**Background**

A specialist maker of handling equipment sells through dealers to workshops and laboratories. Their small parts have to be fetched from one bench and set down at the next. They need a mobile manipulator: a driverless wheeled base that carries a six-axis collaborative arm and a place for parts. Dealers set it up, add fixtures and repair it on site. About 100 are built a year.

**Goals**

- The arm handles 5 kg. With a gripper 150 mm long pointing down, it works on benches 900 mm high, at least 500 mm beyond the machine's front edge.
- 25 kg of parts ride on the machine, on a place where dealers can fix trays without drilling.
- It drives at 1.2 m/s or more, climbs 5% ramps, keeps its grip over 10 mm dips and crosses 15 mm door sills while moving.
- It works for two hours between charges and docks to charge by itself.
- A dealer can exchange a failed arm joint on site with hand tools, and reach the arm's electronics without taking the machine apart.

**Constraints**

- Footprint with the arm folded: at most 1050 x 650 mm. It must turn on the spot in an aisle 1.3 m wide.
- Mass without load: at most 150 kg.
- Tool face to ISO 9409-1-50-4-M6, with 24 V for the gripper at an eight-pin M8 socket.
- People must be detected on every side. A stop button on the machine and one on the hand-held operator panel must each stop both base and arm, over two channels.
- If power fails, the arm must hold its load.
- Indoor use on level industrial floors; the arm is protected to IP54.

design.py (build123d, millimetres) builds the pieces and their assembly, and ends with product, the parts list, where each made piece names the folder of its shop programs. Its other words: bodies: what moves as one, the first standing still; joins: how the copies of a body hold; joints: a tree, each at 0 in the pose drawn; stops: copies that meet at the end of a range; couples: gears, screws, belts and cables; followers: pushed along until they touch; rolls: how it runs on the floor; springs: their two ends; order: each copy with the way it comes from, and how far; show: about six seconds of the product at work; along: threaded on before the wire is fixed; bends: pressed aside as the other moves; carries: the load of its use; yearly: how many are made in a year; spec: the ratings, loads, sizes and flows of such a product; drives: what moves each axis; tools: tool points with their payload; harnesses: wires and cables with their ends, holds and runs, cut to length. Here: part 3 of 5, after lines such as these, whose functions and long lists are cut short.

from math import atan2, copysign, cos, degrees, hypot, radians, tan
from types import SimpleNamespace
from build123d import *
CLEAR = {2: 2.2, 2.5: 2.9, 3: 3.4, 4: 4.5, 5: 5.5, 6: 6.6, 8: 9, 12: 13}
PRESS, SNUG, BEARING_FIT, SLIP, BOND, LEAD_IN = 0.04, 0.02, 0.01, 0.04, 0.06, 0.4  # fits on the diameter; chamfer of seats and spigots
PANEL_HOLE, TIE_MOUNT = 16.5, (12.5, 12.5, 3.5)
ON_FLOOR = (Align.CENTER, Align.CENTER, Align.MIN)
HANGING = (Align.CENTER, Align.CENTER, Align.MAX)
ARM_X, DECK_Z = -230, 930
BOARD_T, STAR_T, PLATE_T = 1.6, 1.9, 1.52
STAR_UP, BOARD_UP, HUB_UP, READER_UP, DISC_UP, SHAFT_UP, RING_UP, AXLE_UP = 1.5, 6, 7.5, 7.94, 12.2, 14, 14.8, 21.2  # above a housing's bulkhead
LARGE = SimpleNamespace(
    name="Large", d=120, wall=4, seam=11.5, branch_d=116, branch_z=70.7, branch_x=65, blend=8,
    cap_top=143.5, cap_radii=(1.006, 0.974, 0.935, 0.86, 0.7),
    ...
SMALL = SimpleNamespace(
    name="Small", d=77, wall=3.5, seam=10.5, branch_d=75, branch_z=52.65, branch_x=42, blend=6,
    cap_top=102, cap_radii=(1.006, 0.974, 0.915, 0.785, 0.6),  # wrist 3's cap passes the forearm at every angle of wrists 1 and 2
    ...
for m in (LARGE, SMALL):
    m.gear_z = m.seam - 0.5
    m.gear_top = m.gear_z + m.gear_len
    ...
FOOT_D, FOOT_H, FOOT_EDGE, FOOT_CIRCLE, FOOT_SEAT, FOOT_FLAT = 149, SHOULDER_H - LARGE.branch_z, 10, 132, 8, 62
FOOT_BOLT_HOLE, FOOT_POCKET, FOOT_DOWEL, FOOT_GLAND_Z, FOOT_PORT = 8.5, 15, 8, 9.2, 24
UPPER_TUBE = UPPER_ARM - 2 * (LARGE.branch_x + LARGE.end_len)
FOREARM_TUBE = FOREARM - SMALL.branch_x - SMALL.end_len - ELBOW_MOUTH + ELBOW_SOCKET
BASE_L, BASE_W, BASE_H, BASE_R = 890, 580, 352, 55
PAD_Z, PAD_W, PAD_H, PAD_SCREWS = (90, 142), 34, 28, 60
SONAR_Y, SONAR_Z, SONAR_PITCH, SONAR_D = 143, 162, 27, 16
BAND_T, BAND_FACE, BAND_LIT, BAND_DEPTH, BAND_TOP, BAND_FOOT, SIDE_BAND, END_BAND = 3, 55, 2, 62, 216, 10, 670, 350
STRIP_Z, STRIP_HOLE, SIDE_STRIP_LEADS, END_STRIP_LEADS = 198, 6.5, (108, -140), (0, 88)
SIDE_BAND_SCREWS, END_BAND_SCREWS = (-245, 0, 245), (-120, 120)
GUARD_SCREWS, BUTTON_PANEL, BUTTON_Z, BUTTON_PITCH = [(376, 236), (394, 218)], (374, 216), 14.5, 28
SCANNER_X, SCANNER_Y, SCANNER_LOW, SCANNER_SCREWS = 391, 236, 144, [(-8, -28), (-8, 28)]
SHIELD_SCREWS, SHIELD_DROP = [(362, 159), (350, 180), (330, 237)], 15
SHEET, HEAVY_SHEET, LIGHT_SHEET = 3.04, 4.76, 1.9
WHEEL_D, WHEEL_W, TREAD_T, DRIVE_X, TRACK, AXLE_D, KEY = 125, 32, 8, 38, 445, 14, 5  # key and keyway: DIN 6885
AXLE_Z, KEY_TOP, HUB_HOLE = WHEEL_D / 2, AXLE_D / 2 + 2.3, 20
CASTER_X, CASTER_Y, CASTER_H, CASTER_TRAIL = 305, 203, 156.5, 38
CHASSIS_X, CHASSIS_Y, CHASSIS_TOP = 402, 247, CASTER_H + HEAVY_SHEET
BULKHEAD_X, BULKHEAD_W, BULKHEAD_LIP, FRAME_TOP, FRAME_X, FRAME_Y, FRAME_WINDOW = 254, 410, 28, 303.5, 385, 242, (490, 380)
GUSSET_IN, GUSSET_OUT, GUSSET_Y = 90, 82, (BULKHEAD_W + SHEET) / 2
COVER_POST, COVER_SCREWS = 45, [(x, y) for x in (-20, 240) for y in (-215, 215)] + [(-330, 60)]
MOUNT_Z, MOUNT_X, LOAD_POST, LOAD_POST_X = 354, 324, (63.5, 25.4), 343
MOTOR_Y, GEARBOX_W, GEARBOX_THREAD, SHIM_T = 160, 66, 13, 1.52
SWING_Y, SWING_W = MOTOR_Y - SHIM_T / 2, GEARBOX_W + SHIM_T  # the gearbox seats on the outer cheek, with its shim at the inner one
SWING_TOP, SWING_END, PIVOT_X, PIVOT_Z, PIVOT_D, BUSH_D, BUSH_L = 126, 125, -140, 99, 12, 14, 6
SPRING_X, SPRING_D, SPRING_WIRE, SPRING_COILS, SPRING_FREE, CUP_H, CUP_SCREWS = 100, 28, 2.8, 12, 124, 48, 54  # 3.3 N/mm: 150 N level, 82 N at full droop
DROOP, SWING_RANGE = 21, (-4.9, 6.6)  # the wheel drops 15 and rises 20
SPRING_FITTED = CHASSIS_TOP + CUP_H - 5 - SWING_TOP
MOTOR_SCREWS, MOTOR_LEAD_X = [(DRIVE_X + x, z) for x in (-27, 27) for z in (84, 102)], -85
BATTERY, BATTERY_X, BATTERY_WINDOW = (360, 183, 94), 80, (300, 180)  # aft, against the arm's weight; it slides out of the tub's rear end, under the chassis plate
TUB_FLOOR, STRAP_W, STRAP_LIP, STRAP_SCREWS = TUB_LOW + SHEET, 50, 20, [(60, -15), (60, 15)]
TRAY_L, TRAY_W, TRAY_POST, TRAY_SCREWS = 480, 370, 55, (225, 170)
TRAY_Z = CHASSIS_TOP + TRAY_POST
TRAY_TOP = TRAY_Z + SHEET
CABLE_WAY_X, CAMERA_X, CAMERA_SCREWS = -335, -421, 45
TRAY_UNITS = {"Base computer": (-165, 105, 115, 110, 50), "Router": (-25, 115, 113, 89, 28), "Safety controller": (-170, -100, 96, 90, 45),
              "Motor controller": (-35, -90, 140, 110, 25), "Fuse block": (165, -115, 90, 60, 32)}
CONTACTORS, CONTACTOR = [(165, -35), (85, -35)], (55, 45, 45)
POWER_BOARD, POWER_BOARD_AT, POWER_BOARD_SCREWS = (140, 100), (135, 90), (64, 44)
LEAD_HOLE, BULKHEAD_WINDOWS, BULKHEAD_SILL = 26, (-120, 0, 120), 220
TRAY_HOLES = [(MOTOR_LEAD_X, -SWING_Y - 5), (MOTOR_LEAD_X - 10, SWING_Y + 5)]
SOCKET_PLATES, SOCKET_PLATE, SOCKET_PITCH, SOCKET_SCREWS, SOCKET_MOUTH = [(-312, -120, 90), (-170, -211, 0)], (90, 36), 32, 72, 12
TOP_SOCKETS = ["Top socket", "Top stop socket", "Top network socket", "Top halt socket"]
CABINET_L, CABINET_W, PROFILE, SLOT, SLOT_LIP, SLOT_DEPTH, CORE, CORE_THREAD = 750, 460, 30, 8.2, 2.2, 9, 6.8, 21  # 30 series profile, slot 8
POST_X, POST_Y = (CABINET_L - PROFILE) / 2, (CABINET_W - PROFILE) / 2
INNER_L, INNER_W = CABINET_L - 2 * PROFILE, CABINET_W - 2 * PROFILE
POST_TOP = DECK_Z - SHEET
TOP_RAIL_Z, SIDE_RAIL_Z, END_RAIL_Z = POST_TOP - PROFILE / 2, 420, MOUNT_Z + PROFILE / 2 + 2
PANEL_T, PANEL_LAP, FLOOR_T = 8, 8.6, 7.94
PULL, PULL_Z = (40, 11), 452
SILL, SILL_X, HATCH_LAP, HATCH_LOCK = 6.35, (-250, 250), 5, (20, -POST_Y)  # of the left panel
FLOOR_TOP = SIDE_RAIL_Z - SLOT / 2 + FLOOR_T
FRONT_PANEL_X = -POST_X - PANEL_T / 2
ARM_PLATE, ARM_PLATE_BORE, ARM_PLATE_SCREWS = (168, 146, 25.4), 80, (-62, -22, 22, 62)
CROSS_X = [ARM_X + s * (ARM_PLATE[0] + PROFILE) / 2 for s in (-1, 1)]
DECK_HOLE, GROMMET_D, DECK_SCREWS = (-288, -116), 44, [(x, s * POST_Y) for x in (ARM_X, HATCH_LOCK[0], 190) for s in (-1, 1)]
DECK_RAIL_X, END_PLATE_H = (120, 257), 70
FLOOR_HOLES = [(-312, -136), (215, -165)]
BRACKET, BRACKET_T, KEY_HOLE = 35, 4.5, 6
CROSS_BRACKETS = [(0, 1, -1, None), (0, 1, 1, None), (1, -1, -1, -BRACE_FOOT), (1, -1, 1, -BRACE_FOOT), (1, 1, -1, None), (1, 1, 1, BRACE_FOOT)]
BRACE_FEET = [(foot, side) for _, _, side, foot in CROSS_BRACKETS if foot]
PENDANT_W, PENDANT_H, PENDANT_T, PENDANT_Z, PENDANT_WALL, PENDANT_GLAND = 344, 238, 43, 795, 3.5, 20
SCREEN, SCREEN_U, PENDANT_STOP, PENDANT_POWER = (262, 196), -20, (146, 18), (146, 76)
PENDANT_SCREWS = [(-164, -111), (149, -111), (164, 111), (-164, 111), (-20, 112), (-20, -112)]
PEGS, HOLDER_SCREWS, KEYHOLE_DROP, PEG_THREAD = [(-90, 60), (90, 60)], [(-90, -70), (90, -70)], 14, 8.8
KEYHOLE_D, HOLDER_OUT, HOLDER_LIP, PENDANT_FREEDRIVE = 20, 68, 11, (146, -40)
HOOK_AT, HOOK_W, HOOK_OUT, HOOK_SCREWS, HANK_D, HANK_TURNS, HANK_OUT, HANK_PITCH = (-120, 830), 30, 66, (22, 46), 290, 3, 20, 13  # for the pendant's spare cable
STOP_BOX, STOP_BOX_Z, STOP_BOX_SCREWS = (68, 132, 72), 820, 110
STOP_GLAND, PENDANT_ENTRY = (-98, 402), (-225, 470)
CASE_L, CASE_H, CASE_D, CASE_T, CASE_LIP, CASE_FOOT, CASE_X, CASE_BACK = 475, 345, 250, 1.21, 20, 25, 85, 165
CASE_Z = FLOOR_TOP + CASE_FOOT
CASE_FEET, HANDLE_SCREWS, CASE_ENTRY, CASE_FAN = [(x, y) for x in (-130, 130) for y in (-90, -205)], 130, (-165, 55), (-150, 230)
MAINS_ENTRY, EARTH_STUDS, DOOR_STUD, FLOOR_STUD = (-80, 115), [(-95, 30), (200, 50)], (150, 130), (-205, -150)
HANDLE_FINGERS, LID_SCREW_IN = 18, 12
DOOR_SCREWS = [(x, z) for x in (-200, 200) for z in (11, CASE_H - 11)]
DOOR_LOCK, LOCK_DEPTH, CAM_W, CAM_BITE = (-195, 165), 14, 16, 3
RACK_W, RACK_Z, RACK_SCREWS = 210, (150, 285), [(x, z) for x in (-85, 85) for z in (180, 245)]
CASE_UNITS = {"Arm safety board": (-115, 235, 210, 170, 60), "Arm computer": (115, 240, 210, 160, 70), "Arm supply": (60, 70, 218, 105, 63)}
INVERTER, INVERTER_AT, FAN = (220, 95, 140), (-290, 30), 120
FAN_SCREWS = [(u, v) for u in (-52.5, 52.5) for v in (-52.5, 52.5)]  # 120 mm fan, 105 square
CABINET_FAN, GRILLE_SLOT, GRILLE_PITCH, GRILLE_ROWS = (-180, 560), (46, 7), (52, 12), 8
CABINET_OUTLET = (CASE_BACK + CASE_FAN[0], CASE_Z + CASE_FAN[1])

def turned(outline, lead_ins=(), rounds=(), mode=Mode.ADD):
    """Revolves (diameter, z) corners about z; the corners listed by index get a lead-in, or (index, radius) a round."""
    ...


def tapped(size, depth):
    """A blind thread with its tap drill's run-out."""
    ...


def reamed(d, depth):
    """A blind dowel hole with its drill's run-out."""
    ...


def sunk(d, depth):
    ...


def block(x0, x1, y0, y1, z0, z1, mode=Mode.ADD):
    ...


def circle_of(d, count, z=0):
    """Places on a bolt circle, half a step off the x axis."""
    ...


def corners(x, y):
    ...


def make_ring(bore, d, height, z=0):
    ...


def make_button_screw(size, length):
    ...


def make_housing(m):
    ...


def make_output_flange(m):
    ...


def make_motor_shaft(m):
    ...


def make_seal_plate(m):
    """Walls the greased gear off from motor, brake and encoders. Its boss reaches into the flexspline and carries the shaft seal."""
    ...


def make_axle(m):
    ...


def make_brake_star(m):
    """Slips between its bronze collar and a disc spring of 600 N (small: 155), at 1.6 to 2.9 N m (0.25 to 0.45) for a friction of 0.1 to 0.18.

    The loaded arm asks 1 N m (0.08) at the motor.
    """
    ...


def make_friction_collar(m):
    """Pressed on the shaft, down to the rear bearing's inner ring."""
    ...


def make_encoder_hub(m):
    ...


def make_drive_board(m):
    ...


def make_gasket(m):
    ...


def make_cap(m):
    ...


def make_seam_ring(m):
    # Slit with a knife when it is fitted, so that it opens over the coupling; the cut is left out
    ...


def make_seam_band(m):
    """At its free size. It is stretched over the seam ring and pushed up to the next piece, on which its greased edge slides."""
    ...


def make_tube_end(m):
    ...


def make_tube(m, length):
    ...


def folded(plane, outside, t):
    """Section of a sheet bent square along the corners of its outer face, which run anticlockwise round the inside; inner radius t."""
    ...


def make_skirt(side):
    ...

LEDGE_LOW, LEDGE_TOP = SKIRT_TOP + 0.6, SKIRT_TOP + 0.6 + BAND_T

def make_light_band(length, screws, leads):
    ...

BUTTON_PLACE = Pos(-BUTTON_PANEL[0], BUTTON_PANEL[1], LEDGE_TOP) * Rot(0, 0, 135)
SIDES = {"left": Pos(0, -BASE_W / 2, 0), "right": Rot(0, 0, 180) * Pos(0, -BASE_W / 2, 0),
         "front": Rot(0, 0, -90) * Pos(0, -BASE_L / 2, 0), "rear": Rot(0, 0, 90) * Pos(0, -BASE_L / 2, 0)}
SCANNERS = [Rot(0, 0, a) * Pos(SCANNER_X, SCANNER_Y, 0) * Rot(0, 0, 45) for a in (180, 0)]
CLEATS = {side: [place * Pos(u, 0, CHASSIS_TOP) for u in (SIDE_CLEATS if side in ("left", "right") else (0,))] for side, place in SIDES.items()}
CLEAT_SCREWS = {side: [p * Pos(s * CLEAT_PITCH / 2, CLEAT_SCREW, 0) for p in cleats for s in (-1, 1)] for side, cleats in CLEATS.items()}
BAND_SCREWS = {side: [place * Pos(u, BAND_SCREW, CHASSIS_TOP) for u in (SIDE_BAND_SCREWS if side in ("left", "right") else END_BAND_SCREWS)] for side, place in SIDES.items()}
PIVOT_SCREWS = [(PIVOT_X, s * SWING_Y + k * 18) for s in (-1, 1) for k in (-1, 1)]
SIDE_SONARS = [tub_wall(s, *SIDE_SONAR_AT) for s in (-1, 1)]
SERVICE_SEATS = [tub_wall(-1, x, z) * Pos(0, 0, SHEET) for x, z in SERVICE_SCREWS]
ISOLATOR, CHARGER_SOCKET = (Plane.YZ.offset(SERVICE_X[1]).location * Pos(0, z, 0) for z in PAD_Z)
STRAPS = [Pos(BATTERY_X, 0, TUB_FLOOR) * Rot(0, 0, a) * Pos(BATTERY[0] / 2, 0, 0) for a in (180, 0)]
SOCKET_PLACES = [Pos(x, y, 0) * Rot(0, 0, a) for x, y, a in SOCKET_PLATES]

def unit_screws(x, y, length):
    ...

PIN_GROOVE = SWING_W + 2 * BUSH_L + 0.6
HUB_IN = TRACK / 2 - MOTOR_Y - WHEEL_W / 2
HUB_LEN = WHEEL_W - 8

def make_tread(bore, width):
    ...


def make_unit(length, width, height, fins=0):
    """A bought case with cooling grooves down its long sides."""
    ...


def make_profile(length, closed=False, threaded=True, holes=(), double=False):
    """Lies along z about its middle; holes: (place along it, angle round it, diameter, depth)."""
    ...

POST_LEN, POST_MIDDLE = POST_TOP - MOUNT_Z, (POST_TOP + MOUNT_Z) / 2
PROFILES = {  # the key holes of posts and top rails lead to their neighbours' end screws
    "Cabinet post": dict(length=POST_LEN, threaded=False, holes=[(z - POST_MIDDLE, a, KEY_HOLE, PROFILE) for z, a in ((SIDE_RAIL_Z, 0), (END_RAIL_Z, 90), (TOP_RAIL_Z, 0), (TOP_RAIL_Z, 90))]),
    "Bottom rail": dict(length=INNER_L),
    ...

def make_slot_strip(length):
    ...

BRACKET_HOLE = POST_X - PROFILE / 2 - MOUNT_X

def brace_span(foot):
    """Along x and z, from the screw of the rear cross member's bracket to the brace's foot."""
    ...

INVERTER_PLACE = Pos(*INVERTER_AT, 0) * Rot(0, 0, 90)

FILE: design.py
def make_arm_plate():
    with BuildPart() as plate:
        Box(*ARM_PLATE, align=HANGING)
        with Locations(circle_of(FOOT_CIRCLE, 4)):
            Hole(4)
        with Locations([(s * FOOT_CIRCLE / 2, 0, 0) for s in (-1, 1)]):
            reamed(FOOT_DOWEL - SNUG, 11)
        with Locations([Pos(s * ARM_PLATE[0] / 2, y, -PROFILE / 2) * Rot(0, s * 90, 0) for s in (-1, 1) for y in ARM_PLATE_SCREWS]):
            tapped(6, 16)
        Hole(ARM_PLATE_BORE / 2)
    return plate.part


def make_rail_end_plate():
    with BuildPart() as plate:
        with BuildSketch():
            with Locations((0, PROFILE / 2 + 1 - END_PLATE_H / 2)):
                RectangleRounded(PROFILE, END_PLATE_H, 2)
            Circle(CLEAR[8] / 2, mode=Mode.SUBTRACT)
            with Locations((0, -PROFILE - SHEET)):
                Circle(CLEAR[6] / 2, mode=Mode.SUBTRACT)
        extrude(amount=HEAVY_SHEET)
    return plate.part


def make_grommet(grip, d=GROMMET_D, wall=4):
    rim = d + 2 * wall - 1
    with BuildPart() as grommet:
        turned([(d - 2 * wall, -grip - 2), (rim, -grip - 2), (rim, -grip), (d, -grip), (d, 0),
                (rim, 0), (rim, 2), (d - 2 * wall, 2)], rounds=((0, 1.8), (6, 1.5), (7, 1.8)))
    return grommet.part


# Teach pendant: x to the right and y up as seen by its user, its back on z = 0.

PENDANT_OUTLET = Pos(PENDANT_GLAND, -PENDANT_H / 2, 17) * Rot(90, 0, 0)


def pendant_outline(inset=0):
    w, h = PENDANT_W / 2, PENDANT_H / 2
    with BuildSketch() as outline:
        Polygon((-w, -h), (w - 15, -h), (w, -5), (w, h), (-w, h), align=None)
        fillet(outline.vertices(), 12)
        if inset:
            offset(amount=-inset)
    return outline.sketch


def pendant_room():
    with BuildSketch() as room:
        add(pendant_outline(PENDANT_WALL))
        with Locations(PENDANT_SCREWS):
            Circle(8, mode=Mode.SUBTRACT)
        offset(amount=-7.5)
        offset(amount=7.5)
    return room.sketch


def make_pendant_shell():
    depth = PENDANT_T - LIGHT_SHEET
    with BuildPart() as shell:
        extrude(pendant_outline(), depth)
        extrude(Pos(0, 0, PENDANT_WALL) * pendant_room(), depth, mode=Mode.SUBTRACT)
        extrude(keyholes(), PENDANT_WALL, mode=Mode.SUBTRACT)
        with Locations([(u, v, depth) for u, v in PENDANT_SCREWS]):
            tapped(3, 8)
        with Locations(PENDANT_OUTLET):
            sunk(PANEL_HOLE, PENDANT_WALL + 1)
        with Locations((*PENDANT_FREEDRIVE, PENDANT_WALL)):
            sunk(PANEL_HOLE, PENDANT_WALL)
    return shell.part


def keyholes():
    with BuildSketch() as holes:
        with Locations([(u, v - KEYHOLE_DROP / 2) for u, v in PEGS]):
            SlotCenterToCenter(KEYHOLE_DROP, 8.2, rotation=90)
        with Locations([(u, v - KEYHOLE_DROP) for u, v in PEGS]):
            Circle(KEYHOLE_D / 2)
    return holes.sketch

def make_pendant_face():
    with BuildPart() as face:
        with BuildSketch():
            add(pendant_outline())
            with Locations((SCREEN_U, 0)):
                RectangleRounded(*SCREEN, 3, mode=Mode.SUBTRACT)
            with Locations(PENDANT_STOP, PENDANT_POWER):
                Circle(PANEL_HOLE / 2, mode=Mode.SUBTRACT)
            with Locations(PENDANT_SCREWS):
                Circle(CLEAR[3] / 2, mode=Mode.SUBTRACT)
        extrude(amount=-LIGHT_SHEET)
    return face.part


def make_touch_screen():
    with BuildPart() as screen:
        Box(SCREEN[0] + 12, SCREEN[1] + 10, 12, align=HANGING)
        with BuildSketch():
            RectangleRounded(SCREEN[0] - 1, SCREEN[1] - 1, 3)
        extrude(amount=1)
    return screen.part


def make_stop_button():
    with BuildPart() as button:
        turned([(0, -24), (16, -24), (16, 0), (28, 0), (28, 7), (22, 9), (22, 17), (40, 19), (38, 32), (0, 34)], rounds=((8, 5),))
    return button.part


PENDANT_GAP = (PROFILE - PANEL_T) / 2 + 1


def make_pendant_holder():
    """Lies on the front panel; two lugs carry the pendant, and their lips keep its foot."""
    low = -PENDANT_H / 2 - LIGHT_SHEET
    with BuildPart() as holder:
        extrude(folded(Plane.YZ, [(low + HOLDER_LIP, HOLDER_OUT), (low, HOLDER_OUT), (low, 0), (85, 0)], LIGHT_SHEET), 150, both=True)
        block(-70, 70, low, low + 20, 0, HOLDER_OUT, Mode.SUBTRACT)
        with Locations([(u, v, LIGHT_SHEET) for u, v in PEGS + HOLDER_SCREWS]):
            sunk(CLEAR[6], LIGHT_SHEET)
    return holder.part


def make_pendant_peg():
    seat = PENDANT_GAP - LIGHT_SHEET
    neck = seat + PENDANT_WALL + 0.3
    with BuildPart() as peg:
        turned([(0, 0), (15, 0), (15, seat), (8, seat), (8, neck), (14, neck), (14, neck + 1), (7, neck + 4.5), (0, neck + 4.5)])
        with Locations(Rot(180, 0, 0)):
            tapped(6, PEG_THREAD)
    return peg.part


def make_cable_hook():
    with BuildPart() as hook:
        extrude(folded(Plane.YZ, [(16, HOOK_OUT), (0, HOOK_OUT), (0, 0), (HOOK_SCREWS[1] + 10, 0)], LIGHT_SHEET), HOOK_W / 2, both=True)
        with Locations([(0, v, LIGHT_SHEET) for v in HOOK_SCREWS]):
            sunk(CLEAR[6], LIGHT_SHEET)
        with Locations([(0, 0, HANK_OUT + HANK_PITCH * (k - 0.5)) for k in range(HANK_TURNS + 1)]):  # for the straps
            Box(14, 3 * LIGHT_SHEET, 3, mode=Mode.SUBTRACT)
    return hook.part


STOP_BOX_GLAND = Pos(17, -STOP_BOX[1] / 2, 24) * Rot(90, 0, 0)


def make_stop_box():
    w, h, depth = STOP_BOX
    with BuildPart() as box:
        with BuildSketch():
            RectangleRounded(w, h, 8)
        extrude(amount=depth)
        fillet(box.edges().group_by(Axis.Z)[-1], 4)
        with BuildSketch(Plane.XY.offset(depth - 24)):
            Rectangle(w + 2, h + 2)
            RectangleRounded(w - 2, h - 2, 7, mode=Mode.SUBTRACT)
        extrude(amount=1, mode=Mode.SUBTRACT)
        with Locations([(0, s * STOP_BOX_SCREWS / 2, depth) for s in (-1, 1)]):
            CounterBoreHole(CLEAR[6] / 2, 6, depth - BRACKET_T)
        with Locations([(0, s * 22, depth) for s in (-1, 1)]):
            sunk(16, 26)
        with Locations(STOP_BOX_GLAND):
            sunk(12, 12)
    return box.part


# Arm control box: x along it, its back on y = 0, its underside on z = 0.

DOOR_FACE = Pos(0, -CASE_D - CASE_T, 0) * Rot(90, 0, 0)


def make_control_case():
    with BuildPart() as case:
        extrude(folded(Plane.YZ, [(-CASE_D, CASE_LIP), (-CASE_D, 0), (0, 0), (0, CASE_H), (-CASE_D, CASE_H), (-CASE_D, CASE_H - CASE_LIP)], CASE_T), CASE_L / 2 - CASE_T, both=True)
        with Locations([(x, y, CASE_T) for x, y in CASE_FEET] + [(s * HANDLE_SCREWS / 2, -CASE_D / 2, CASE_H) for s in (-1, 1)]):
            sunk(CLEAR[6], CASE_T)
        with Locations([Pos(u, -CASE_T, v) * Rot(90, 0, 0) for x, z, length, *_ in CASE_UNITS.values() for u, v in unit_screws(x, z, length)]):
            sunk(CLEAR[4], CASE_T)
        with Locations([Pos(x, -CASE_T, z) * Rot(90, 0, 0) for x, z in EARTH_STUDS]):
            sunk(CLEAR[4], CASE_T)
        with Locations([Pos(x, -CASE_D, z) * Rot(90, 0, 0) for x, z in DOOR_SCREWS]):
            sunk(5.4, CASE_T)
    return case.part


def make_control_side():
    with BuildPart() as side:
        with BuildSketch(Plane.YZ):
            with Locations((-CASE_D / 2, CASE_H / 2)):
                RectangleRounded(CASE_D, CASE_H, 2 * CASE_T)
            with Locations(CASE_ENTRY):
                Circle(GROMMET_D / 2, mode=Mode.SUBTRACT)
            with Locations(MAINS_ENTRY):
                Circle(PANEL_HOLE / 2, mode=Mode.SUBTRACT)
            with Locations((LOCK_DEPTH - CASE_D - CASE_T + LIGHT_SHEET / 2, DOOR_LOCK[1] - CAM_W / 2)):
                SlotOverall(3 * CAM_W, LIGHT_SHEET + 1, rotation=90, mode=Mode.SUBTRACT)
            with Locations(CASE_FAN):
                with GridLocations(0, 11, 1, 8):
                    SlotOverall(80, 6, mode=Mode.SUBTRACT)
                with Locations(FAN_SCREWS):
                    Circle(CLEAR[4] / 2, mode=Mode.SUBTRACT)
        extrude(amount=CASE_T)
    return side.part


def make_control_door():
    with BuildPart() as door:
        gap = 2 * CASE_T + 0.6
        extrude(folded(Plane.YZ, [(15 - CASE_D, CASE_H + gap), (-CASE_D - CASE_T, CASE_H + gap), (-CASE_D - CASE_T, -gap), (15 - CASE_D, -gap)], CASE_T), CASE_L / 2, both=True)
        with Locations([DOOR_FACE * Pos(x, z) for x, z in [*DOOR_SCREWS, *RACK_SCREWS, DOOR_STUD]]):
            sunk(CLEAR[4] + 0.5, CASE_T)
        with Locations(DOOR_FACE * Pos(*DOOR_LOCK)):
            sunk(PANEL_HOLE, CASE_T)
    return door.part


def make_door_rack():
    """Two lugs and two hooks, for a pendant that is kept on the box."""
    (low, high), half = RACK_Z, RACK_W / 2
    with BuildPart() as rack:
        extrude(folded(Plane.YZ, [(low, 22), (low, 0), (high, 0), (high, 30), (high + 18, 30)], LIGHT_SHEET), half, both=True)
        block(50 - half, half - 50, low, low + 12, 0, 40, Mode.SUBTRACT)
        block(20 - half, half - 20, high - 22, high + 20, 0, 40, Mode.SUBTRACT)
        with Locations([(x, z, LIGHT_SHEET) for x, z in RACK_SCREWS]):
            sunk(CLEAR[4], LIGHT_SHEET)
    return rack.part


def make_door_lock():
    with BuildPart() as lock:
        turned([(4, -LOCK_DEPTH), (16, -LOCK_DEPTH), (16, 0), (28, 0), (26, 4), (14, 4), (14, -2), (6, -2), (6, 3), (0, 3), (0, -5), (4, -5)])
        Box(10, 2.5, 4)
    return lock.part


def make_lock_cam():
    """Reaches into a slot of the case's side."""
    reach = CASE_L / 2 + DOOR_LOCK[0] + CAM_BITE
    with BuildPart() as cam:
        with BuildSketch():
            with Locations(((CAM_W / 2 - reach) / 2, 0)):
                RectangleRounded(reach + CAM_W / 2, CAM_W, 3)
            Circle(CLEAR[4] / 2, mode=Mode.SUBTRACT)
        extrude(amount=-LIGHT_SHEET)
    return cam.part


def make_clinch_nut():
    with BuildPart() as nut:
        turned([(4, -0.9), (5.4, -0.9), (5.4, 0), (7.9, 0), (7.9, 2), (4, 2)])
    return nut.part


def make_case_handle():
    half = HANDLE_SCREWS / 2
    with BuildPart() as handle:
        with BuildSketch(Plane.XZ) as bow:
            Polygon((-half - 13, 0), (13 - half, 0), (20 - half, 30), (half - 20, 30), (half - 13, 0), (half + 13, 0), (half, 48), (-half, 48), align=None)
            fillet([v for v in bow.vertices() if v.Y > 1], 10)
            with Locations((0, 16)), GridLocations(HANDLE_FINGERS, 0, 4, 1):
                Circle(16.5, mode=Mode.SUBTRACT)
        extrude(amount=12, both=True)
        with Locations([Pos(s * half, 0, 0) * Rot(180, 0, 0) for s in (-1, 1)]):
            sunk(6, 14)
    return handle.part


def make_lidded_unit(length, width, height):
    """A bought case with the four screw heads of its lid."""
    with BuildPart() as unit:
        add(make_unit(length, width, height))
        with Locations([(x, y, height) for x, y in corners(length / 2 - LID_SCREW_IN, width / 2 - LID_SCREW_IN)]):
            add(make_button_screw(4, 8))
    return unit.part


def make_safety_board():
    """With its row of terminal blocks."""
    length, height, depth = CASE_UNITS["Arm safety board"][2:]
    with BuildPart() as unit:
        add(make_lidded_unit(length, height, depth))
        with Locations((0, -45, depth)), GridLocations(14, 0, 12, 1):
            Box(11, 32, 14, align=ON_FLOOR)
    return unit.part


def make_fan(wheel):
    """Filter frame, with or without the fan's wheel."""
    with BuildPart() as fan:
        with BuildSketch():
            RectangleRounded(FAN, FAN, 5)
            Circle(FAN / 2 - 4, mode=Mode.SUBTRACT)
            with Locations(FAN_SCREWS):
                Circle(2, mode=Mode.SUBTRACT)
        extrude(amount=30 if wheel else 14)
        with Locations(circle_of(61, 7, 8)):
            Box(54, 2, 10, rotation=(35 * wheel, 0, 0))
        with Locations((0, 0, 8)):
            Cylinder(18 if wheel else 6, 12)
    return fan.part


def make_inverter():
    length, width, height = INVERTER
    with BuildPart() as inverter:
        add(make_unit(length, width, height, 16))
        Box(length + 36, width - 20, BRACKET_T, align=ON_FLOOR)
        with GridLocations(length + 18, 0, 2, 1):
            Hole(CLEAR[6] / 2)
    return inverter.part


# Pieces that are sizes of the families above

def make_drive_spring():
    return make_ring(SPRING_D - 2 * SPRING_WIRE, SPRING_D, SPRING_FITTED)


def make_drive_tread():
    return make_tread(WHEEL_D - 2 * TREAD_T, WHEEL_W)


def make_left_skirt():
    return make_skirt("left")


def make_right_skirt():
    return make_skirt("right")


def make_front_skirt():
    return make_skirt("front")


def make_rear_skirt():
    return make_skirt("rear")


def make_side_light_band():
    return make_light_band(SIDE_BAND, SIDE_BAND_SCREWS, SIDE_STRIP_LEADS)


def make_end_light_band():
    return make_light_band(END_BAND, END_BAND_SCREWS, END_STRIP_LEADS)


def make_cabinet_post():
    return make_profile(**PROFILES["Cabinet post"])


def make_bottom_rail():
    return make_profile(**PROFILES["Bottom rail"])


def make_top_rail():
    return make_profile(**PROFILES["Top rail"])


def make_end_rail():
    return make_profile(**PROFILES["End rail"])


def make_cross_member():
    return make_profile(**PROFILES["Cross member"])


def make_deck_rail():
    return make_profile(**PROFILES["Deck rail"])


def make_post_strip():
    return make_slot_strip(POST_LEN - 1)


def make_side_strip():
    return make_slot_strip(INNER_L - 1)


def make_end_strip():
    return make_slot_strip(INNER_W - 1)


def make_case_foot():
    return make_ring(CLEAR[6], 25.4, CASE_FOOT)


def make_upper_arm_tube():
    return make_tube(LARGE, UPPER_TUBE)


def make_forearm_tube():
    return make_tube(SMALL, FOREARM_TUBE)


def make_large_housing():
    return make_housing(LARGE)


def make_large_cap():
    return make_cap(LARGE)


def make_large_cap_gasket():
    return make_gasket(LARGE)


def make_large_output_flange():
    return make_output_flange(LARGE)


def make_large_tube_end():
    return make_tube_end(LARGE)


def make_large_hollow_axle():
    return make_axle(LARGE)


def make_large_motor_shaft():
    return make_motor_shaft(LARGE)


def make_large_brake_star():
    return make_brake_star(LARGE)


def make_large_friction_collar():
    return make_friction_collar(LARGE)


def make_large_seal_plate():
    return make_seal_plate(LARGE)


def make_large_encoder_hub():
    return make_encoder_hub(LARGE)


def make_large_drive_board():
    return make_drive_board(LARGE)


def make_large_seam_ring():
    return make_seam_ring(LARGE)


def make_large_seam_band():
    return make_seam_band(LARGE)


def make_small_housing():
    return make_housing(SMALL)


def make_small_cap():
    return make_cap(SMALL)


def make_small_cap_gasket():
    return make_gasket(SMALL)


def make_small_output_flange():
    return make_output_flange(SMALL)


def make_small_tube_end():
    return make_tube_end(SMALL)


def make_small_hollow_axle():
    return make_axle(SMALL)


def make_small_motor_shaft():
    return make_motor_shaft(SMALL)


def make_small_brake_star():
    return make_brake_star(SMALL)


def make_small_friction_collar():
    return make_friction_collar(SMALL)


def make_small_seal_plate():
    return make_seal_plate(SMALL)


def make_small_encoder_hub():
    return make_encoder_hub(SMALL)


def make_small_drive_board():
    return make_drive_board(SMALL)


def make_small_seam_ring():
    return make_seam_ring(SMALL)


def make_small_seam_band():
    return make_seam_band(SMALL)


# Layout: every copy's place and body, and the order of assembly

places, bodies, joins, joints, couples, drives, stops, springs, order = {}, {"chassis": []}, [], [], [], [], [], [], []
followers, bends, MODULE_DONE = [], [], []
MOUNTS, UP, DOWN, HERE, FLIP = {}, (0, 0, 1), (0, 0, -1), Pos(0, 0, 0), Rot(180, 0, 0)


def point(frame, x=0, y=0, z=0):
    return [round(v, 4) for v in (frame * Pos(x, y, z)).position]


def way(frame, x=0, y=0, z=1):
    return [round(v, 6) for v in (frame * Pos(x, y, z)).position - frame.position]


def put(piece, place, body="chassis"):
    places.setdefault(piece, []).append(place)
    copy = f"{piece}-{len(places[piece])}"
    bodies.setdefault(body, []).append(copy)
    return copy


def fit(steps, copies, come=None, travel=60, **how):
    steps.append({"put": [copies] if isinstance(copies, str) else copies, **({"from": list(come), "travel": travel} if come else {}), **how})
    return copies


def group(steps, name, inner, come=None, travel=60, **how):
    steps.append({"group": name, "steps": inner})
    fit(steps, "@" + name, come, travel, **how)


def fasten(steps, piece, spots, body="chassis", travel=35):
    """Screws, nuts or standoffs that all come in along their own z. Threads in metal take a medium threadlocker, except on earth studs."""
    return fit(steps, [put(piece, p, body) for p in spots], way(spots[0]), travel)


def tie_mounts(steps, come, *on):
    """A step for the mounts that the wiring sticks on these copies."""
    MOUNTS.update(dict.fromkeys(on, fit(steps, [], come, 20)))


def hinge(name, on, moves, frame, **more):
    joints.append({"name": name, "type": "hinge", "on": on, "moves": moves, "at": point(frame), "axis": way(frame), **more})


def lay_chassis():
    plate = fit(order, put("Chassis plate", HERE))
    tub = fit(order, put("Tub", HERE), DOWN)
    walls = fit(order, [put("Bulkhead", Rot(0, 0, a) * Pos(BULKHEAD_X, 0, 0)) for a in (180, 0)], UP)
    gussets = fit(order, [put("Gusset", Rot(0, 0, a) * Pos(BULKHEAD_X, s * GUSSET_Y, 0) * Rot(90, 0, 0)) for a in (180, 0) for s in (-1, 1)], UP)
    frame = fit(order, put("Top frame", HERE), UP)
    posts = fit(order, [put("Load post", Pos(x, y, FRAME_TOP) * Rot(0, 0, 180 * (x < 0))) for x, y in corners(LOAD_POST_X, POST_Y)], UP)
    joins.extend([a, b, "weld"] for a, b in [(tub, plate), *((w, p) for w in walls + gussets for p in (plate, frame)), *((p, frame) for p in posts)])  # MAG stitch welds; beside its arch a gusset has full fillets on both faces
    joins.extend([gusset, walls[k // 2], "weld"] for k, gusset in enumerate(gussets))
    for wall, place in zip(walls, places["Bulkhead"]):
        joins.extend([trim, wall, "glue"] for trim in fit(order, [put("Edge trim", place * Pos(0, y, BULKHEAD_SILL)) for y in BULKHEAD_WINDOWS], path=[[0, 0, 15], way(place, 220, 0, 0)]))
    joins.extend([g, plate, "snap"] for g in fit(order, [put("Motor lead grommet", Pos(MOTOR_LEAD_X, s * SWING_Y, CHASSIS_TOP)) for s in (-1, 1)], UP, 15))
    for (x, y), name in zip(corners(CASTER_X, CASTER_Y), ("front left", "rear left", "rear right", "front right")):
        swivel, fork, wheel = Pos(x, y, 0), f"{name} fork", f"{name} caster"
        axle = swivel * Pos(CASTER_TRAIL, 0, AXLE_Z) * Rot(90, 0, 0)
        fit(order, [put("Caster stem", swivel), put("Caster fork", swivel, fork), put("Caster wheel", axle, wheel), put("Caster tread", axle, wheel)], DOWN)
        hinge(f"{name} swivel", "chassis", fork, swivel * Pos(0, 0, 145))
        hinge(wheel, fork, wheel, axle)
    for x, y in corners(CASTER_X, CASTER_Y):
        fit(order, put("Lock nut M12", Pos(x, y, CHASSIS_TOP)), path=[[0, 0, 18], [0, -y / 5, 0], [x / 2, 0, 0]])


def lay_drive(side, s):
    middle, swing, wheel, steps = Pos(0, s * SWING_Y, 0), f"{side} swing arm", f"{side} wheel", []
    gearbox, outward, cheek = Pos(0, s * MOTOR_Y, 0), Rot(-s * 90, 0, 0), SWING_W / 2 + HEAVY_SHEET
    pivot, axle = middle * Pos(PIVOT_X, 0, PIVOT_Z) * outward, gearbox * Pos(DRIVE_X, 0, AXLE_Z) * outward
    arm = fit(steps, put("Swing arm", middle, swing))
    for turn in (HERE, FLIP):
        joins.append([fit(steps, put("Pivot bush", pivot * turn * Pos(0, 0, SWING_W / 2), swing), way(pivot * turn, z=-1), 15), arm, "press"])
    joins.append([fit(steps, put("Motor lead grommet", middle * Pos(MOTOR_LEAD_X, 0, SWING_TOP), swing), UP, 15), arm, "snap"])
    motor = fit(steps, [put("Gearmotor", gearbox, swing), put("Drive shaft", axle, wheel)], DOWN, 120)
    fit(steps, put("Motor shim", gearbox * Pos(0, -s * SWING_W / 2, 0) * Rot(90, 0, 0), swing), DOWN, 90)
    for k in (-1, 1):
        fasten(steps, "Button screw M6x16", [middle * Pos(x, k * cheek, z) * Rot(-k * 90, 0, 0) for x, z in MOTOR_SCREWS], swing)
    fit(steps, put("Pivot block", middle * Pos(PIVOT_X, 0, CASTER_H)), UP)
    fit(steps, put("Pivot pin", pivot * Pos(0, 0, -PIN_GROOVE / 2)), way(pivot, z=-1), 100)
    fit(steps, put("Pivot clip", pivot * Pos(0, 0, PIN_GROOVE / 2 + 0.02)), way(pivot, -1, 0, 0), 25)
    cast = []
    hub = fit(cast, put("Wheel hub", axle * Pos(0, 0, HUB_IN), wheel))
    joins.append([fit(cast, put("Drive tread", axle * Pos(0, 0, HUB_IN + WHEEL_W / 2), wheel), in_place="poured"), hub, "overmould"])
    group(steps, wheel, cast, way(axle))
    fasten(steps, "Wheel washer", [axle * Pos(0, 0, HUB_IN + HUB_LEN)], wheel)
    fasten(steps, "Button screw M6x12", [axle * Pos(0, 0, HUB_IN + HUB_LEN + 2)], wheel)
    group(order, f"{side} drive", steps, DOWN, 150)
    fasten(order, "Cap screw M8x20", [Pos(x, y, CHASSIS_TOP) for x, y in PIVOT_SCREWS if y * s > 0])
    seat = middle * Pos(SPRING_X, 0, 0)
    spring = fit(order, put("Drive spring", seat * Pos(0, 0, SWING_TOP)), UP, 200)
    fit(order, put("Spring cup", seat * Pos(0, 0, CHASSIS_TOP)), UP)
    fasten(order, "Button screw M5x10", [seat * Pos(k * CUP_SCREWS / 2, 0, CHASSIS_TOP + 5) for k in (-1, 1)])
    fasten(order, "Guide screw", [seat * Pos(0, 0, CHASSIS_TOP + CUP_H)], travel=130)
    nut, = fasten(order, "Lock nut M6", [seat * Pos(0, 0, SWING_TOP - HEAVY_SHEET - DROOP) * FLIP])
    hinge(swing, "chassis", swing, middle * Pos(PIVOT_X, 0, PIVOT_Z) * Rot(90, 0, 0), range=list(SWING_RANGE))
    # Below 0 the spring presses the wheel into a dip of the floor.
    stops.extend({"joint": swing, "at": at, "between": [arm, other]} for at, other in zip(SWING_RANGE, (nut, "Chassis plate-1")))
    springs.append({"copy": spring, "from": ["chassis", point(seat, z=SWING_TOP + SPRING_FITTED)], "to": [swing, point(seat, z=SWING_TOP)]})
    hinge(wheel, swing, wheel, gearbox * Pos(DRIVE_X, 0, AXLE_Z) * Rot(90, 0, 0))
    drives.append({"joint": wheel, "by": motor, "rated": 8, "peak": 24, "speed": 1380, "brake": True})


def lay_strap(place):
    fit(order, put("Battery strap", place), (1, 0, 0), 600)
    fasten(order, "Button screw M4x8", [place * Pos(x, y, SHEET) for x, y in STRAP_SCREWS])


def lay_electronics():
    tie_mounts(order, UP, "Tub-1", "Top frame-1")
    for face in SIDE_SONARS:
        lay_panel_part(order, "Side sonar", face, SHEET)
    lay_strap(STRAPS[0])
    fit(order, put("Battery", Pos(BATTERY_X, 0, TUB_FLOOR)), (1, 0, 0), 520)
    lay_strap(STRAPS[1])
    steps = []
    fit(steps, put("Service panel", HERE))
    fit(steps, put("Battery switch", ISOLATOR), way(ISOLATOR, z=-1))
    fasten(steps, "Switch nut", [ISOLATOR], travel=26)
    lay_panel_part(steps, "Charger socket", CHARGER_SOCKET, SHEET)
    group(order, "service panel", steps, way(ISOLATOR), 90)
    fasten(order, "Button screw M4x8", SERVICE_SEATS)
    fasten(order, "Standoff M5x55", [Pos(x, y, CHASSIS_TOP) for x, y in corners(*TRAY_SCREWS)])
    steps = []
    tray = fit(steps, put("Tray", Pos(0, 0, TRAY_Z)))
    joins.extend([g, tray, "snap"] for g in fit(steps, [put("Tray grommet", Pos(x, y, TRAY_TOP)) for x, y in TRAY_HOLES], UP, 15))
    for piece, (x, y, length, *_) in [*TRAY_UNITS.items(), *(("Contactor", c + CONTACTOR) for c in CONTACTORS)]:
        fit(steps, put(piece, Pos(x, y, TRAY_TOP)), UP)
        fasten(steps, "Button screw M4x8", [Pos(u, v, TRAY_Z) * FLIP for u, v in unit_screws(x, y, length)])
    board = Pos(*POWER_BOARD_AT, TRAY_TOP)
    fasten(steps, "Standoff M3x6", [board * Pos(x, y, 0) for x, y in corners(*POWER_BOARD_SCREWS)])
    fit(steps, put("Power board", board * Pos(0, 0, BOARD_UP)), UP)
    fasten(steps, "Button screw M3x6", [board * Pos(x, y, BOARD_UP + BOARD_T) for x, y in corners(*POWER_BOARD_SCREWS)])
    tie_mounts(steps, UP, "Tray-1", "Router-1", "Motor controller-1")
    group(order, "tray", steps, UP, 160)
    fasten(order, "Button screw M5x10", [Pos(x, y, TRAY_TOP) for x, y in corners(*TRAY_SCREWS)])
    for scanner, turn in zip(SCANNERS, (Rot(0, 0, 180), HERE)):
        fit(order, put("Scanner", scanner), way(scanner, 1, 0, 0), 130)
        fasten(order, "Button screw M5x10", [scanner * Pos(x, y, FRAME_TOP) for x, y in SCANNER_SCREWS])
        fasten(order, "Standoff M5x15", [turn * Pos(x, y, CASTER_H) * FLIP for x, y in SHIELD_SCREWS])
        fit(order, put("Scanner shield", turn * Pos(0, 0, CASTER_H - SHIELD_DROP)), way(turn, 1, 0, 0), 120)
        fasten(order, "Button screw M5x10", [turn * Pos(x, y, CASTER_H - SHIELD_DROP - SHEET) * FLIP for x, y in SHIELD_SCREWS])
    fit(order, put("Depth camera", Pos(CAMERA_X, 0, 0)), (-1, 0, 0))
    fasten(order, "Button screw M5x10", [Pos(CAMERA_X, s * CAMERA_SCREWS / 2, FRAME_TOP) for s in (-1, 1)])


def lay_panel_part(steps, piece, face, grip, nut="Panel nut"):
    """A button, socket or gland through a panel, with its nut behind."""
    copy = fit(steps, put(piece, face), way(face), 40)
    fasten(steps, nut, [face * Pos(0, 0, -grip) * FLIP], travel=26)
    return copy


def lay_covers():
    for side, place in SIDES.items():
        steps, face, long = [], place * Rot(90, 0, 0), side in ("left", "right")
        skirt = fit(steps, put(f"{side.capitalize()} skirt", face))
        glued = []
        for k, seat in enumerate(CLEATS[side]):
            inner = []
            glued.append(cleat := fit(inner, put("Skirt cleat", seat)))
            joins.extend([insert, cleat, "press"] for insert in fasten(inner, "Cleat insert", [p * FLIP for p in CLEAT_SCREWS[side][2 * k:2 * k + 2]]))
            group(steps, cleat.lower(), inner, way(face, z=-1))
        if side == "front":
            glued += fit(steps, [put("Sonar", face * Pos(s * SONAR_Y, SONAR_Z, 0)) for s in (1, -1)], way(face, z=-1))
            fit(steps, [put("Charging pad", face * Pos(0, z, 0)) for z in PAD_Z], way(face, z=-1))
            fasten(steps, "Button screw M4x8", [face * Pos(s * PAD_SCREWS / 2, z, 0) for z in PAD_Z for s in (-1, 1)])
        joins.extend([copy, skirt, "glue"] for copy in glued)
        group(order, f"{side} skirt", steps, way(face), 80)
        fasten(order, "Button screw M4x12", [p * Pos(0, 0, -HEAVY_SHEET) * FLIP for p in CLEAT_SCREWS[side]], travel=120)
        steps, size = [], "Side" if long else "End"
        band = fit(steps, put(f"{size} light band", place))
        joins.append([fit(steps, put(f"{size} LED strip", place), path=[way(face, z=2), [0, 0, 30]]), band, "glue"])
        group(order, f"{side} light", steps, path=[way(face, 20 if long else -16, 0, 0), [0, 0, 24], way(face, z=100)])
        fasten(order, "Button screw M4x8", [p * Pos(0, 0, BAND_T) for p in BAND_SCREWS[side]], travel=70)
    for turn, buttons in ((HERE, False), (Rot(0, 0, 180), True)):
        fit(order, put("Corner guard", turn), path=[[0, 0, 50], way(turn, 90, -90, 0)])
        if buttons:
            steps = []
            fit(steps, put("Button panel", BUTTON_PLACE))
            for piece, s in (("Power button", -1), ("Reset button", 1)):
                lay_panel_part(steps, piece, BUTTON_PLACE * Pos(CASE_T, s * BUTTON_PITCH / 2, BUTTON_Z) * Rot(0, 90, 0), CASE_T)
            group(order, "buttons", steps, way(BUTTON_PLACE, 1, 0, 0), 120)
        fasten(order, "Cap screw M4x30", [turn * Pos(x, -y, LEDGE_TOP + CASE_T * buttons) for x, y in GUARD_SCREWS])
    for k, place in enumerate(SOCKET_PLACES):
        top, steps = place * Pos(0, 0, FRAME_TOP + COVER_POST + SHEET), []
        fasten(order, "Standoff M5x45", [place * Pos(s * SOCKET_SCREWS / 2, 0, FRAME_TOP) for s in (-1, 1)])
        fit(steps, put("Socket plate", top * Pos(0, 0, -SHEET)))
        for s, socket in zip((-1, 1), TOP_SOCKETS[2 * k:]):
            lay_panel_part(steps, socket, top * Pos(s * SOCKET_PITCH / 2, 0, 0), SHEET)
        group(order, f"sockets {k + 1}", steps, UP)
        fasten(order, "Button screw M5x10", [top * Pos(s * SOCKET_SCREWS / 2, 0, 0) for s in (-1, 1)])
    fasten(order, "Standoff M5x45", [Pos(x, y, FRAME_TOP) for x, y in COVER_SCREWS])
    fit(order, put("Top cover", HERE), UP, 170)
    fasten(order, "Button screw M5x10", [Pos(x, y, BASE_H) for x, y in COVER_SCREWS])
    tie_mounts(order, UP, "Top cover-1")


ALONG_X, ALONG_Y = Rot(0, 90, 0), Rot(-90, 0, 0)
FRONT_WALL = Plane((0, 0, 0), x_dir=(0, -1, 0), z_dir=(-1, 0, 0)).location
REAR_WALL = Rot(0, 0, 180) * Pos(-POST_X, 0, 0) * FRONT_WALL
PENDANT = Pos(FRONT_PANEL_X - PENDANT_GAP, 0, PENDANT_Z) * FRONT_WALL
STOP_STATION = Pos(-CABINET_L / 2, POST_Y, STOP_BOX_Z) * FRONT_WALL
HOOK = Pos(HOOK_AT[0], POST_Y + PANEL_T / 2, HOOK_AT[1]) * Rot(0, 0, 180) * Rot(90, 0, 0)
FAN_SEAT = Pos(CABINET_FAN[0], POST_Y + PANEL_T / 2, CABINET_FAN[1]) * ALONG_Y
CASE = Pos(CASE_X, CASE_BACK, CASE_Z)
# An earth stud's z points out of the face that carries its nuts.
CASE_EARTHS = [CASE * Pos(x, -CASE_T, z) * Rot(90, 0, 0) for x, z in EARTH_STUDS]
DOOR_EARTH, FRAME_EARTH, EARTH_NUT = CASE * Pos(DOOR_STUD[0], -CASE_D, DOOR_STUD[1]) * ALONG_Y, Pos(*FLOOR_STUD, FLOOR_TOP), 3.2


def lay_earth_stud(steps, piece, face, grip):
    """One nut clamps the stud on bare metal, the other the wire's ring."""
    fasten(steps, piece, [face * Pos(0, 0, -grip) * FLIP])
    for z in (0, EARTH_NUT + 1):
        fasten(steps, "Nut M4", [face * Pos(0, 0, z)])


def lay_end_screws(steps, piece, place):
    for turn in (HERE, FLIP):
        fasten(steps, "Button screw M8x20", [place * turn * Pos(0, 0, PROFILES[piece]["length"] / 2 + SLOT_LIP)])

def lay_rail(steps, piece, place, come=None, travel=60):
    """A rail with the end screws whose heads slide into its neighbours' slots."""
    inner = []
    rail = fit(inner, put(piece, place))
    lay_end_screws(inner, piece, place)
    group(steps, rail.lower(), inner, come, travel)


def lay_filter(steps, piece, face):
    """A filter frame behind a grille of the cabinet's wall."""
    fit(steps, put(piece, face * Pos(0, 0, -PANEL_T) * FLIP), way(face, z=-1))
    fasten(steps, "Button screw M4x16", [face * Pos(u, v, 0) for u, v in FAN_SCREWS])


def rail_face(x, side, z):
    """On the inner face of a long rail; its z points into the cabinet."""
    return Pos(x, side * INNER_W / 2, z) * Rot(side * 90, 0, 0)


def lay_cross_bracket(steps, member, toward, side, foot):
    """Its second screw and slot nut stand loose until the top rail has been slid over them."""
    x, packed = CROSS_X[member] + toward * PROFILE / 2, HEAVY_SHEET if foot else 0
    heel = Plane((x, side * (INNER_W / 2 - packed), TOP_RAIL_Z), x_dir=(toward, 0, 0), z_dir=(0, -side, 0)).location
    seat = rail_face(x + toward * BRACKET_HOLE, side, TOP_RAIL_Z)
    fit(steps, put("Slot nut", heel * Pos(-SLOT_LIP, 0, BRACKET_HOLE) * ALONG_X), (0, side, 0))
    fit(steps, put("Cross bracket", heel), (0, side, 0))
    fasten(steps, "Button screw M6x12", [heel * Pos(BRACKET_T, 0, BRACKET_HOLE) * ALONG_X])
    if foot:
        run, fall = brace_span(foot)
        lean = Rot(90, 0, 0) * Rot(0, 0, degrees(atan2(fall, run)))
        fit(steps, put("Rear brace" if foot > 0 else "Front brace", Pos(*point(seat, z=packed / 2)) * lean), (0, side, 0))
    fasten(steps, "Button screw M6x16" if foot else "Button screw M6x12", [seat * Pos(0, 0, packed + BRACKET_T)])
    fit(steps, put("Slot nut", seat * Pos(0, 0, -SLOT_LIP)), (0, side, 0), 15)


def lay_control_box():
    steps = []
    case = fit(steps, put("Control case", CASE))
    joins.extend([nut, case, "press"] for nut in fasten(steps, "Clinch nut M4", [CASE * Pos(x, CASE_T - CASE_D, z) * ALONG_Y for x, z in DOOR_SCREWS]))
    for s, x in ((-1, -CASE_L / 2), (1, CASE_L / 2 - CASE_T)):
        joins.append([fit(steps, put("Control side", CASE * Pos(x, 0, 0)), (s, 0, 0)), case, "weld"])  # TIG corner seams
    for face in CASE_EARTHS:
        lay_earth_stud(steps, "Earth stud", face, CASE_T)
    fit(steps, put("Case handle", CASE * Pos(0, -CASE_D / 2, CASE_H)), UP)
    fasten(steps, "Button screw M6x12", [CASE * Pos(s * HANDLE_SCREWS / 2, -CASE_D / 2, CASE_H - CASE_T) * FLIP for s in (-1, 1)])
    for piece, (x, z, length, *_) in CASE_UNITS.items():
        fit(steps, put(piece, CASE * Pos(x, -CASE_T, z) * Rot(90, 0, 0)), path=[[0, -100, 0], [0, 0, CASE_H / 2 - z], [0, -200, 0]])
        fasten(steps, "Button screw M4x8", [CASE * Pos(u, 0, v) * ALONG_Y for u, v in unit_screws(x, z, length)])
    for k, (s, piece) in enumerate(((-1, "Filter fan"), (1, "Outlet filter"))):
        wall = CASE * Pos(s * CASE_L / 2, *CASE_FAN) * Rot(0, s * 90, 0) * Rot(0, 0, 90)
        fit(steps, put(piece, wall * Pos(0, 0, -CASE_T) * FLIP), (0, -1, 0), 200)
        fasten(steps, "Button screw M4x8", [wall * Pos(u, v, 0) for u, v in FAN_SCREWS])
        joins.append([fit(steps, put("Case grommet", CASE * Pos(s * CASE_L / 2, *CASE_ENTRY) * Rot(0, s * 90, 0)), (s, 0, 0), 15), f"Control side-{k + 1}", "snap"])
        tie_mounts(steps, (s, 0, 0), f"Control side-{k + 1}")
    for s, piece in ((-1, "Mains gland"), (1, "Blanking plug")):
        lay_panel_part(steps, piece, CASE * Pos(s * CASE_L / 2, *MAINS_ENTRY) * Rot(0, s * 90, 0), CASE_T)
    fit(order, [put("Case foot", CASE * Pos(x, y, -CASE_FOOT)) for x, y in CASE_FEET], UP)
    group(order, "control box", steps, UP, 520)
    fit(order, [put("Cap screw M6x35", CASE * Pos(x, y, CASE_T)) for x, y in CASE_FEET], path=[[0, 0, 70], [0, -300, 0]])


def lay_cabinet():
    for x, y in corners(POST_X, POST_Y):
        steps, heel = [], Pos(x, y, MOUNT_Z) * Rot(0, 0, 180 * (x > 0)) * Pos(PROFILE / 2, 0, 0)
        fit(steps, put("Cabinet post", Pos(x, y, POST_MIDDLE)))
        fit(steps, put("Slot nut", heel * Pos(-SLOT_LIP, 0, BRACKET_HOLE) * ALONG_X), DOWN)
        fit(steps, put("Corner bracket", heel), way(heel, 1, 0, 0))
        fasten(steps, "Button screw M6x12", [heel * Pos(BRACKET_T, 0, BRACKET_HOLE) * ALONG_X])
        group(order, f"post {len(places['Cabinet post'])}", steps, UP)
        fasten(order, "Button screw M8x20", [heel * Pos(BRACKET_HOLE, 0, BRACKET_T)])  # a key fits between its head and the rail: the cabinet lifts off whole
    for s in (-1, 1):
        lay_rail(order, "End rail", Pos(s * POST_X, 0, END_RAIL_Z) * ALONG_Y, UP, 600)
    steps = []
    floor = fit(steps, put("Floor", Pos(0, 0, FLOOR_TOP)))
    joins.extend([g, floor, "snap"] for g in fit(steps, [put("Floor grommet", Pos(x, y, FLOOR_TOP)) for x, y in FLOOR_HOLES], UP, 20))
    for s in (-1, 1):
        lay_rail(steps, "Bottom rail", Pos(0, s * POST_Y, SIDE_RAIL_Z) * ALONG_X, (0, s, 0))
    for foot, s in BRACE_FEET:
        fit(steps, put("Slot nut", rail_face(foot, s, SIDE_RAIL_Z) * Pos(0, 0, -SLOT_LIP)), (copysign(1, foot), 0, 0))
    sills = [put("Panel sill", Pos(x, -POST_Y, SIDE_RAIL_Z + (PROFILE + SILL) / 2 - SLOT_DEPTH) * ALONG_X) for x in SILL_X]
    joins.extend([sill, "Bottom rail-1", "glue"] for sill in fit(steps, sills, UP))
    lay_earth_stud(steps, "Frame earth stud", FRAME_EARTH, FLOOR_T)
    group(order, "floor", steps, UP, 560)
    lay_control_box()
    fit(order, put("Inverter", Pos(0, 0, FLOOR_TOP) * INVERTER_PLACE), UP, 520)
    fasten(order, "Button screw M6x12", [INVERTER_PLACE * Pos(s * (INVERTER[0] / 2 + 9), 0, FLOOR_TOP + BRACKET_T) for s in (-1, 1)])
    steps, holder = [], PENDANT * Pos(0, 0, -PENDANT_GAP)
    fit(steps, put("Front panel", Pos(-POST_X, 0, 0) * FRONT_WALL))
    fit(steps, put("Pendant holder", holder), way(holder))
    fasten(steps, "Panel washer", [holder * Pos(u, v, -PANEL_T) * FLIP for u, v in PEGS + HOLDER_SCREWS])
    fasten(steps, "Button screw M6x20", [holder * Pos(u, v, -PANEL_T - 3) * FLIP for u, v in PEGS + HOLDER_SCREWS])
    fasten(steps, "Pendant peg", [holder * Pos(u, v, LIGHT_SHEET) for u, v in PEGS])
    fasten(steps, "Lock nut M6", [holder * Pos(u, v, LIGHT_SHEET) for u, v in HOLDER_SCREWS])
    group(order, "front wall", steps, UP, 600)
    lay_panel_part(order, "Front wall gland", Pos(FRONT_PANEL_X, *STOP_GLAND) * FRONT_WALL, PANEL_T, "Gland nut")
    steps = []
    fit(steps, put("Rear panel", REAR_WALL))
    lay_filter(steps, "Outlet filter", REAR_WALL * Pos(*CABINET_OUTLET, PANEL_T / 2))
    group(order, "rear wall", steps, UP, 600)
    steps = []
    fit(steps, put("Right panel", Rot(0, 0, 180) * Pos(0, -POST_Y, 0) * Rot(90, 0, 0)))
    fit(steps, put("Cable hook", HOOK), way(HOOK))
    fasten(steps, "Button screw M6x20", [HOOK * Pos(0, v, LIGHT_SHEET) for v in HOOK_SCREWS], travel=25)
    fasten(steps, "Panel washer", [HOOK * Pos(0, v, -PANEL_T) * FLIP for v in HOOK_SCREWS])
    fasten(steps, "Lock nut M6", [HOOK * Pos(0, v, -PANEL_T - 3) * FLIP for v in HOOK_SCREWS])
    lay_filter(steps, "Filter fan", FAN_SEAT)
    group(order, "right wall", steps, UP, 560)
    lay_panel_part(order, "Side wall gland", Pos(PENDANT_ENTRY[0], POST_Y + PANEL_T / 2, PENDANT_ENTRY[1]) * ALONG_Y, PANEL_T)
    steps = []
    fit(steps, put("Control door", CASE))
    lay_earth_stud(steps, "Earth stud", DOOR_EARTH, CASE_T)
    door = CASE * DOOR_FACE
    fit(steps, put("Door rack", door), way(door))
    fasten(steps, "Button screw M4x8", [door * Pos(x, z, LIGHT_SHEET) for x, z in RACK_SCREWS])
    fasten(steps, "Nut M4", [door * Pos(x, z, -CASE_T) * FLIP for x, z in RACK_SCREWS])
    lay_panel_part(steps, "Door lock", door * Pos(*DOOR_LOCK), CASE_T)
    fit(steps, put("Lock cam", door * Pos(*DOOR_LOCK, -LOCK_DEPTH)), way(door, z=-1))
    fasten(steps, "Button screw M4x8", [door * Pos(*DOOR_LOCK, -LOCK_DEPTH - LIGHT_SHEET) * FLIP])
    group(order, "door", steps, path=[[2 * CAM_BITE, 0, 0], [0, -200, 0]])
    fasten(order, "Button screw M4x8", [door * Pos(x, z) for x, z in DOOR_SCREWS])
    steps = []
    hatch = fit(steps, put("Left panel", Pos(0, -POST_Y, 0) * Rot(90, 0, 0)))
    joins.extend([pull, hatch, "glue"] for pull in fit(steps, [put("Panel pull", Pos(x, -POST_Y - PANEL_T / 2, PULL_Z)) for x in SILL_X], (0, -1, 0)))
    group(order, "left wall", steps, UP, 560)
    for s in (-1, 1):
        fit(order, put("Slot nut", STOP_STATION * Pos(0, s * STOP_BOX_SCREWS / 2, -SLOT_LIP) * Rot(0, 0, 90)), UP, 200)
    steps = []
    plate = fit(steps, put("Arm plate", Pos(ARM_X, 0, POST_TOP)))
    joins.extend([pin, plate, "press"] for pin in fit(steps, [put("Foot dowel", Pos(ARM_X + s * FOOT_CIRCLE / 2, 0, POST_TOP - 11)) for s in (-1, 1)], UP))
    for s, x in zip((-1, 1), CROSS_X):
        lay_rail(steps, "Cross member", Pos(x, 0, TOP_RAIL_Z) * Rot(0, 0, 90 - s * 90) * ALONG_Y, (s, 0, 0))
        fasten(steps, "Cap screw M6x35", [Pos(x + s * (PROFILE / 2 - SLOT_DEPTH), y, TOP_RAIL_Z) * Rot(0, s * 90, 0) for y in ARM_PLATE_SCREWS], travel=50)
    for bracket in CROSS_BRACKETS:
        lay_cross_bracket(steps, *bracket)
    for s in (-1, 1):
        rail = []
        fit(rail, put("Top rail", Pos(0, s * POST_Y, TOP_RAIL_Z) * ALONG_X * Rot(0, 0, s * 90)))
        for x in DECK_RAIL_X:
            fit(rail, put("Slot nut", Pos(x, s * (CABINET_W / 2 - SLOT_LIP), TOP_RAIL_Z) * Rot(-s * 90, 0, 0)), (1, 0, 0), 400 - x)
        for x, y in DECK_SCREWS:
            if y * s > 0:
                fit(rail, put("Slot nut", Pos(x, y, POST_TOP - SLOT_LIP)), (1, 0, 0), 400 - x)
        group(steps, f"top rail {'left' if s < 0 else 'right'}", rail, (1, 0, 0), 260)
    for place in places["Top rail"]:  # after the cross members are tightened, as the front screws cross the key holes
        lay_end_screws(steps, "Top rail", place)
    group(order, "top frame", steps, UP, 530)
    for foot, s in BRACE_FEET:  # a spanner reaches them from under the floor
        fit(order, put("Hexagon screw M6x12", rail_face(foot, s, SIDE_RAIL_Z) * Pos(0, 0, HEAVY_SHEET)), path=[[0, -13 * s, 0], [0, 0, -25], [0, 120 * s, 0]])
    for s in (-1, 1):
        lay_rail(order, "End rail", Pos(s * POST_X, 0, TOP_RAIL_Z) * ALONG_Y, UP)
    for k, (x, y) in enumerate(corners(POST_X, POST_Y)):
        for angle in [90 if y > 0 else -90] + [0 if x > 0 else 180] * (k < 3):
            slot = Pos(x, y, POST_MIDDLE) * Rot(0, 0, angle) * Pos(PROFILE / 2, 0, 0)
            joins.append([fit(order, put("Post strip", slot), way(slot, 1, 0, 0), 15), f"Cabinet post-{k + 1}", "snap"])
    for k, s in enumerate((-1, 1)):
        for piece, rail, slot in (("Side strip", "Bottom rail", Pos(0, s * CABINET_W / 2, SIDE_RAIL_Z) * ALONG_X * Rot(0, 0, s * 90)),
                                  ("End strip", "End rail", Pos(s * CABINET_L / 2, 0, END_RAIL_Z) * ALONG_Y * Rot(0, 0, 90 - s * 90))):
            joins.append([fit(order, put(piece, slot), way(slot, 1, 0, 0), 15), f"{rail}-{k + 1}", "snap"])
    deck = fit(order, put("Deck", Pos(0, 0, DECK_Z)), UP)
    tie_mounts(order, UP, deck)
    fasten(order, "Button screw M6x10", [Pos(*at, DECK_Z) for at in DECK_SCREWS if at != HATCH_LOCK])
    fasten(order, "Button screw M6x30", [Pos(*HATCH_LOCK, DECK_Z)])
    joins.append([fit(order, put("Deck grommet", Pos(*DECK_HOLE, DECK_Z)), UP, 15), deck, "snap"])
    fit(order, [put("Deck rail", Pos(x, 0, DECK_Z + PROFILE / 2) * ALONG_Y) for x in DECK_RAIL_X], UP)
    for turn in (HERE, Rot(0, 0, 180)):
        ends = [Pos(x, 0, DECK_Z + PROFILE / 2) * turn * Pos(0, -CABINET_W / 2, 0) * Rot(90, 0, 0) for x in DECK_RAIL_X]
        fasten(order, "Rail end plate", ends)
        fasten(order, "Button screw M8x20", [p * Pos(0, 0, HEAVY_SHEET) for p in ends])
        fasten(order, "Button screw M6x12", [p * Pos(0, -PROFILE - SHEET, HEAVY_SHEET) for p in ends])
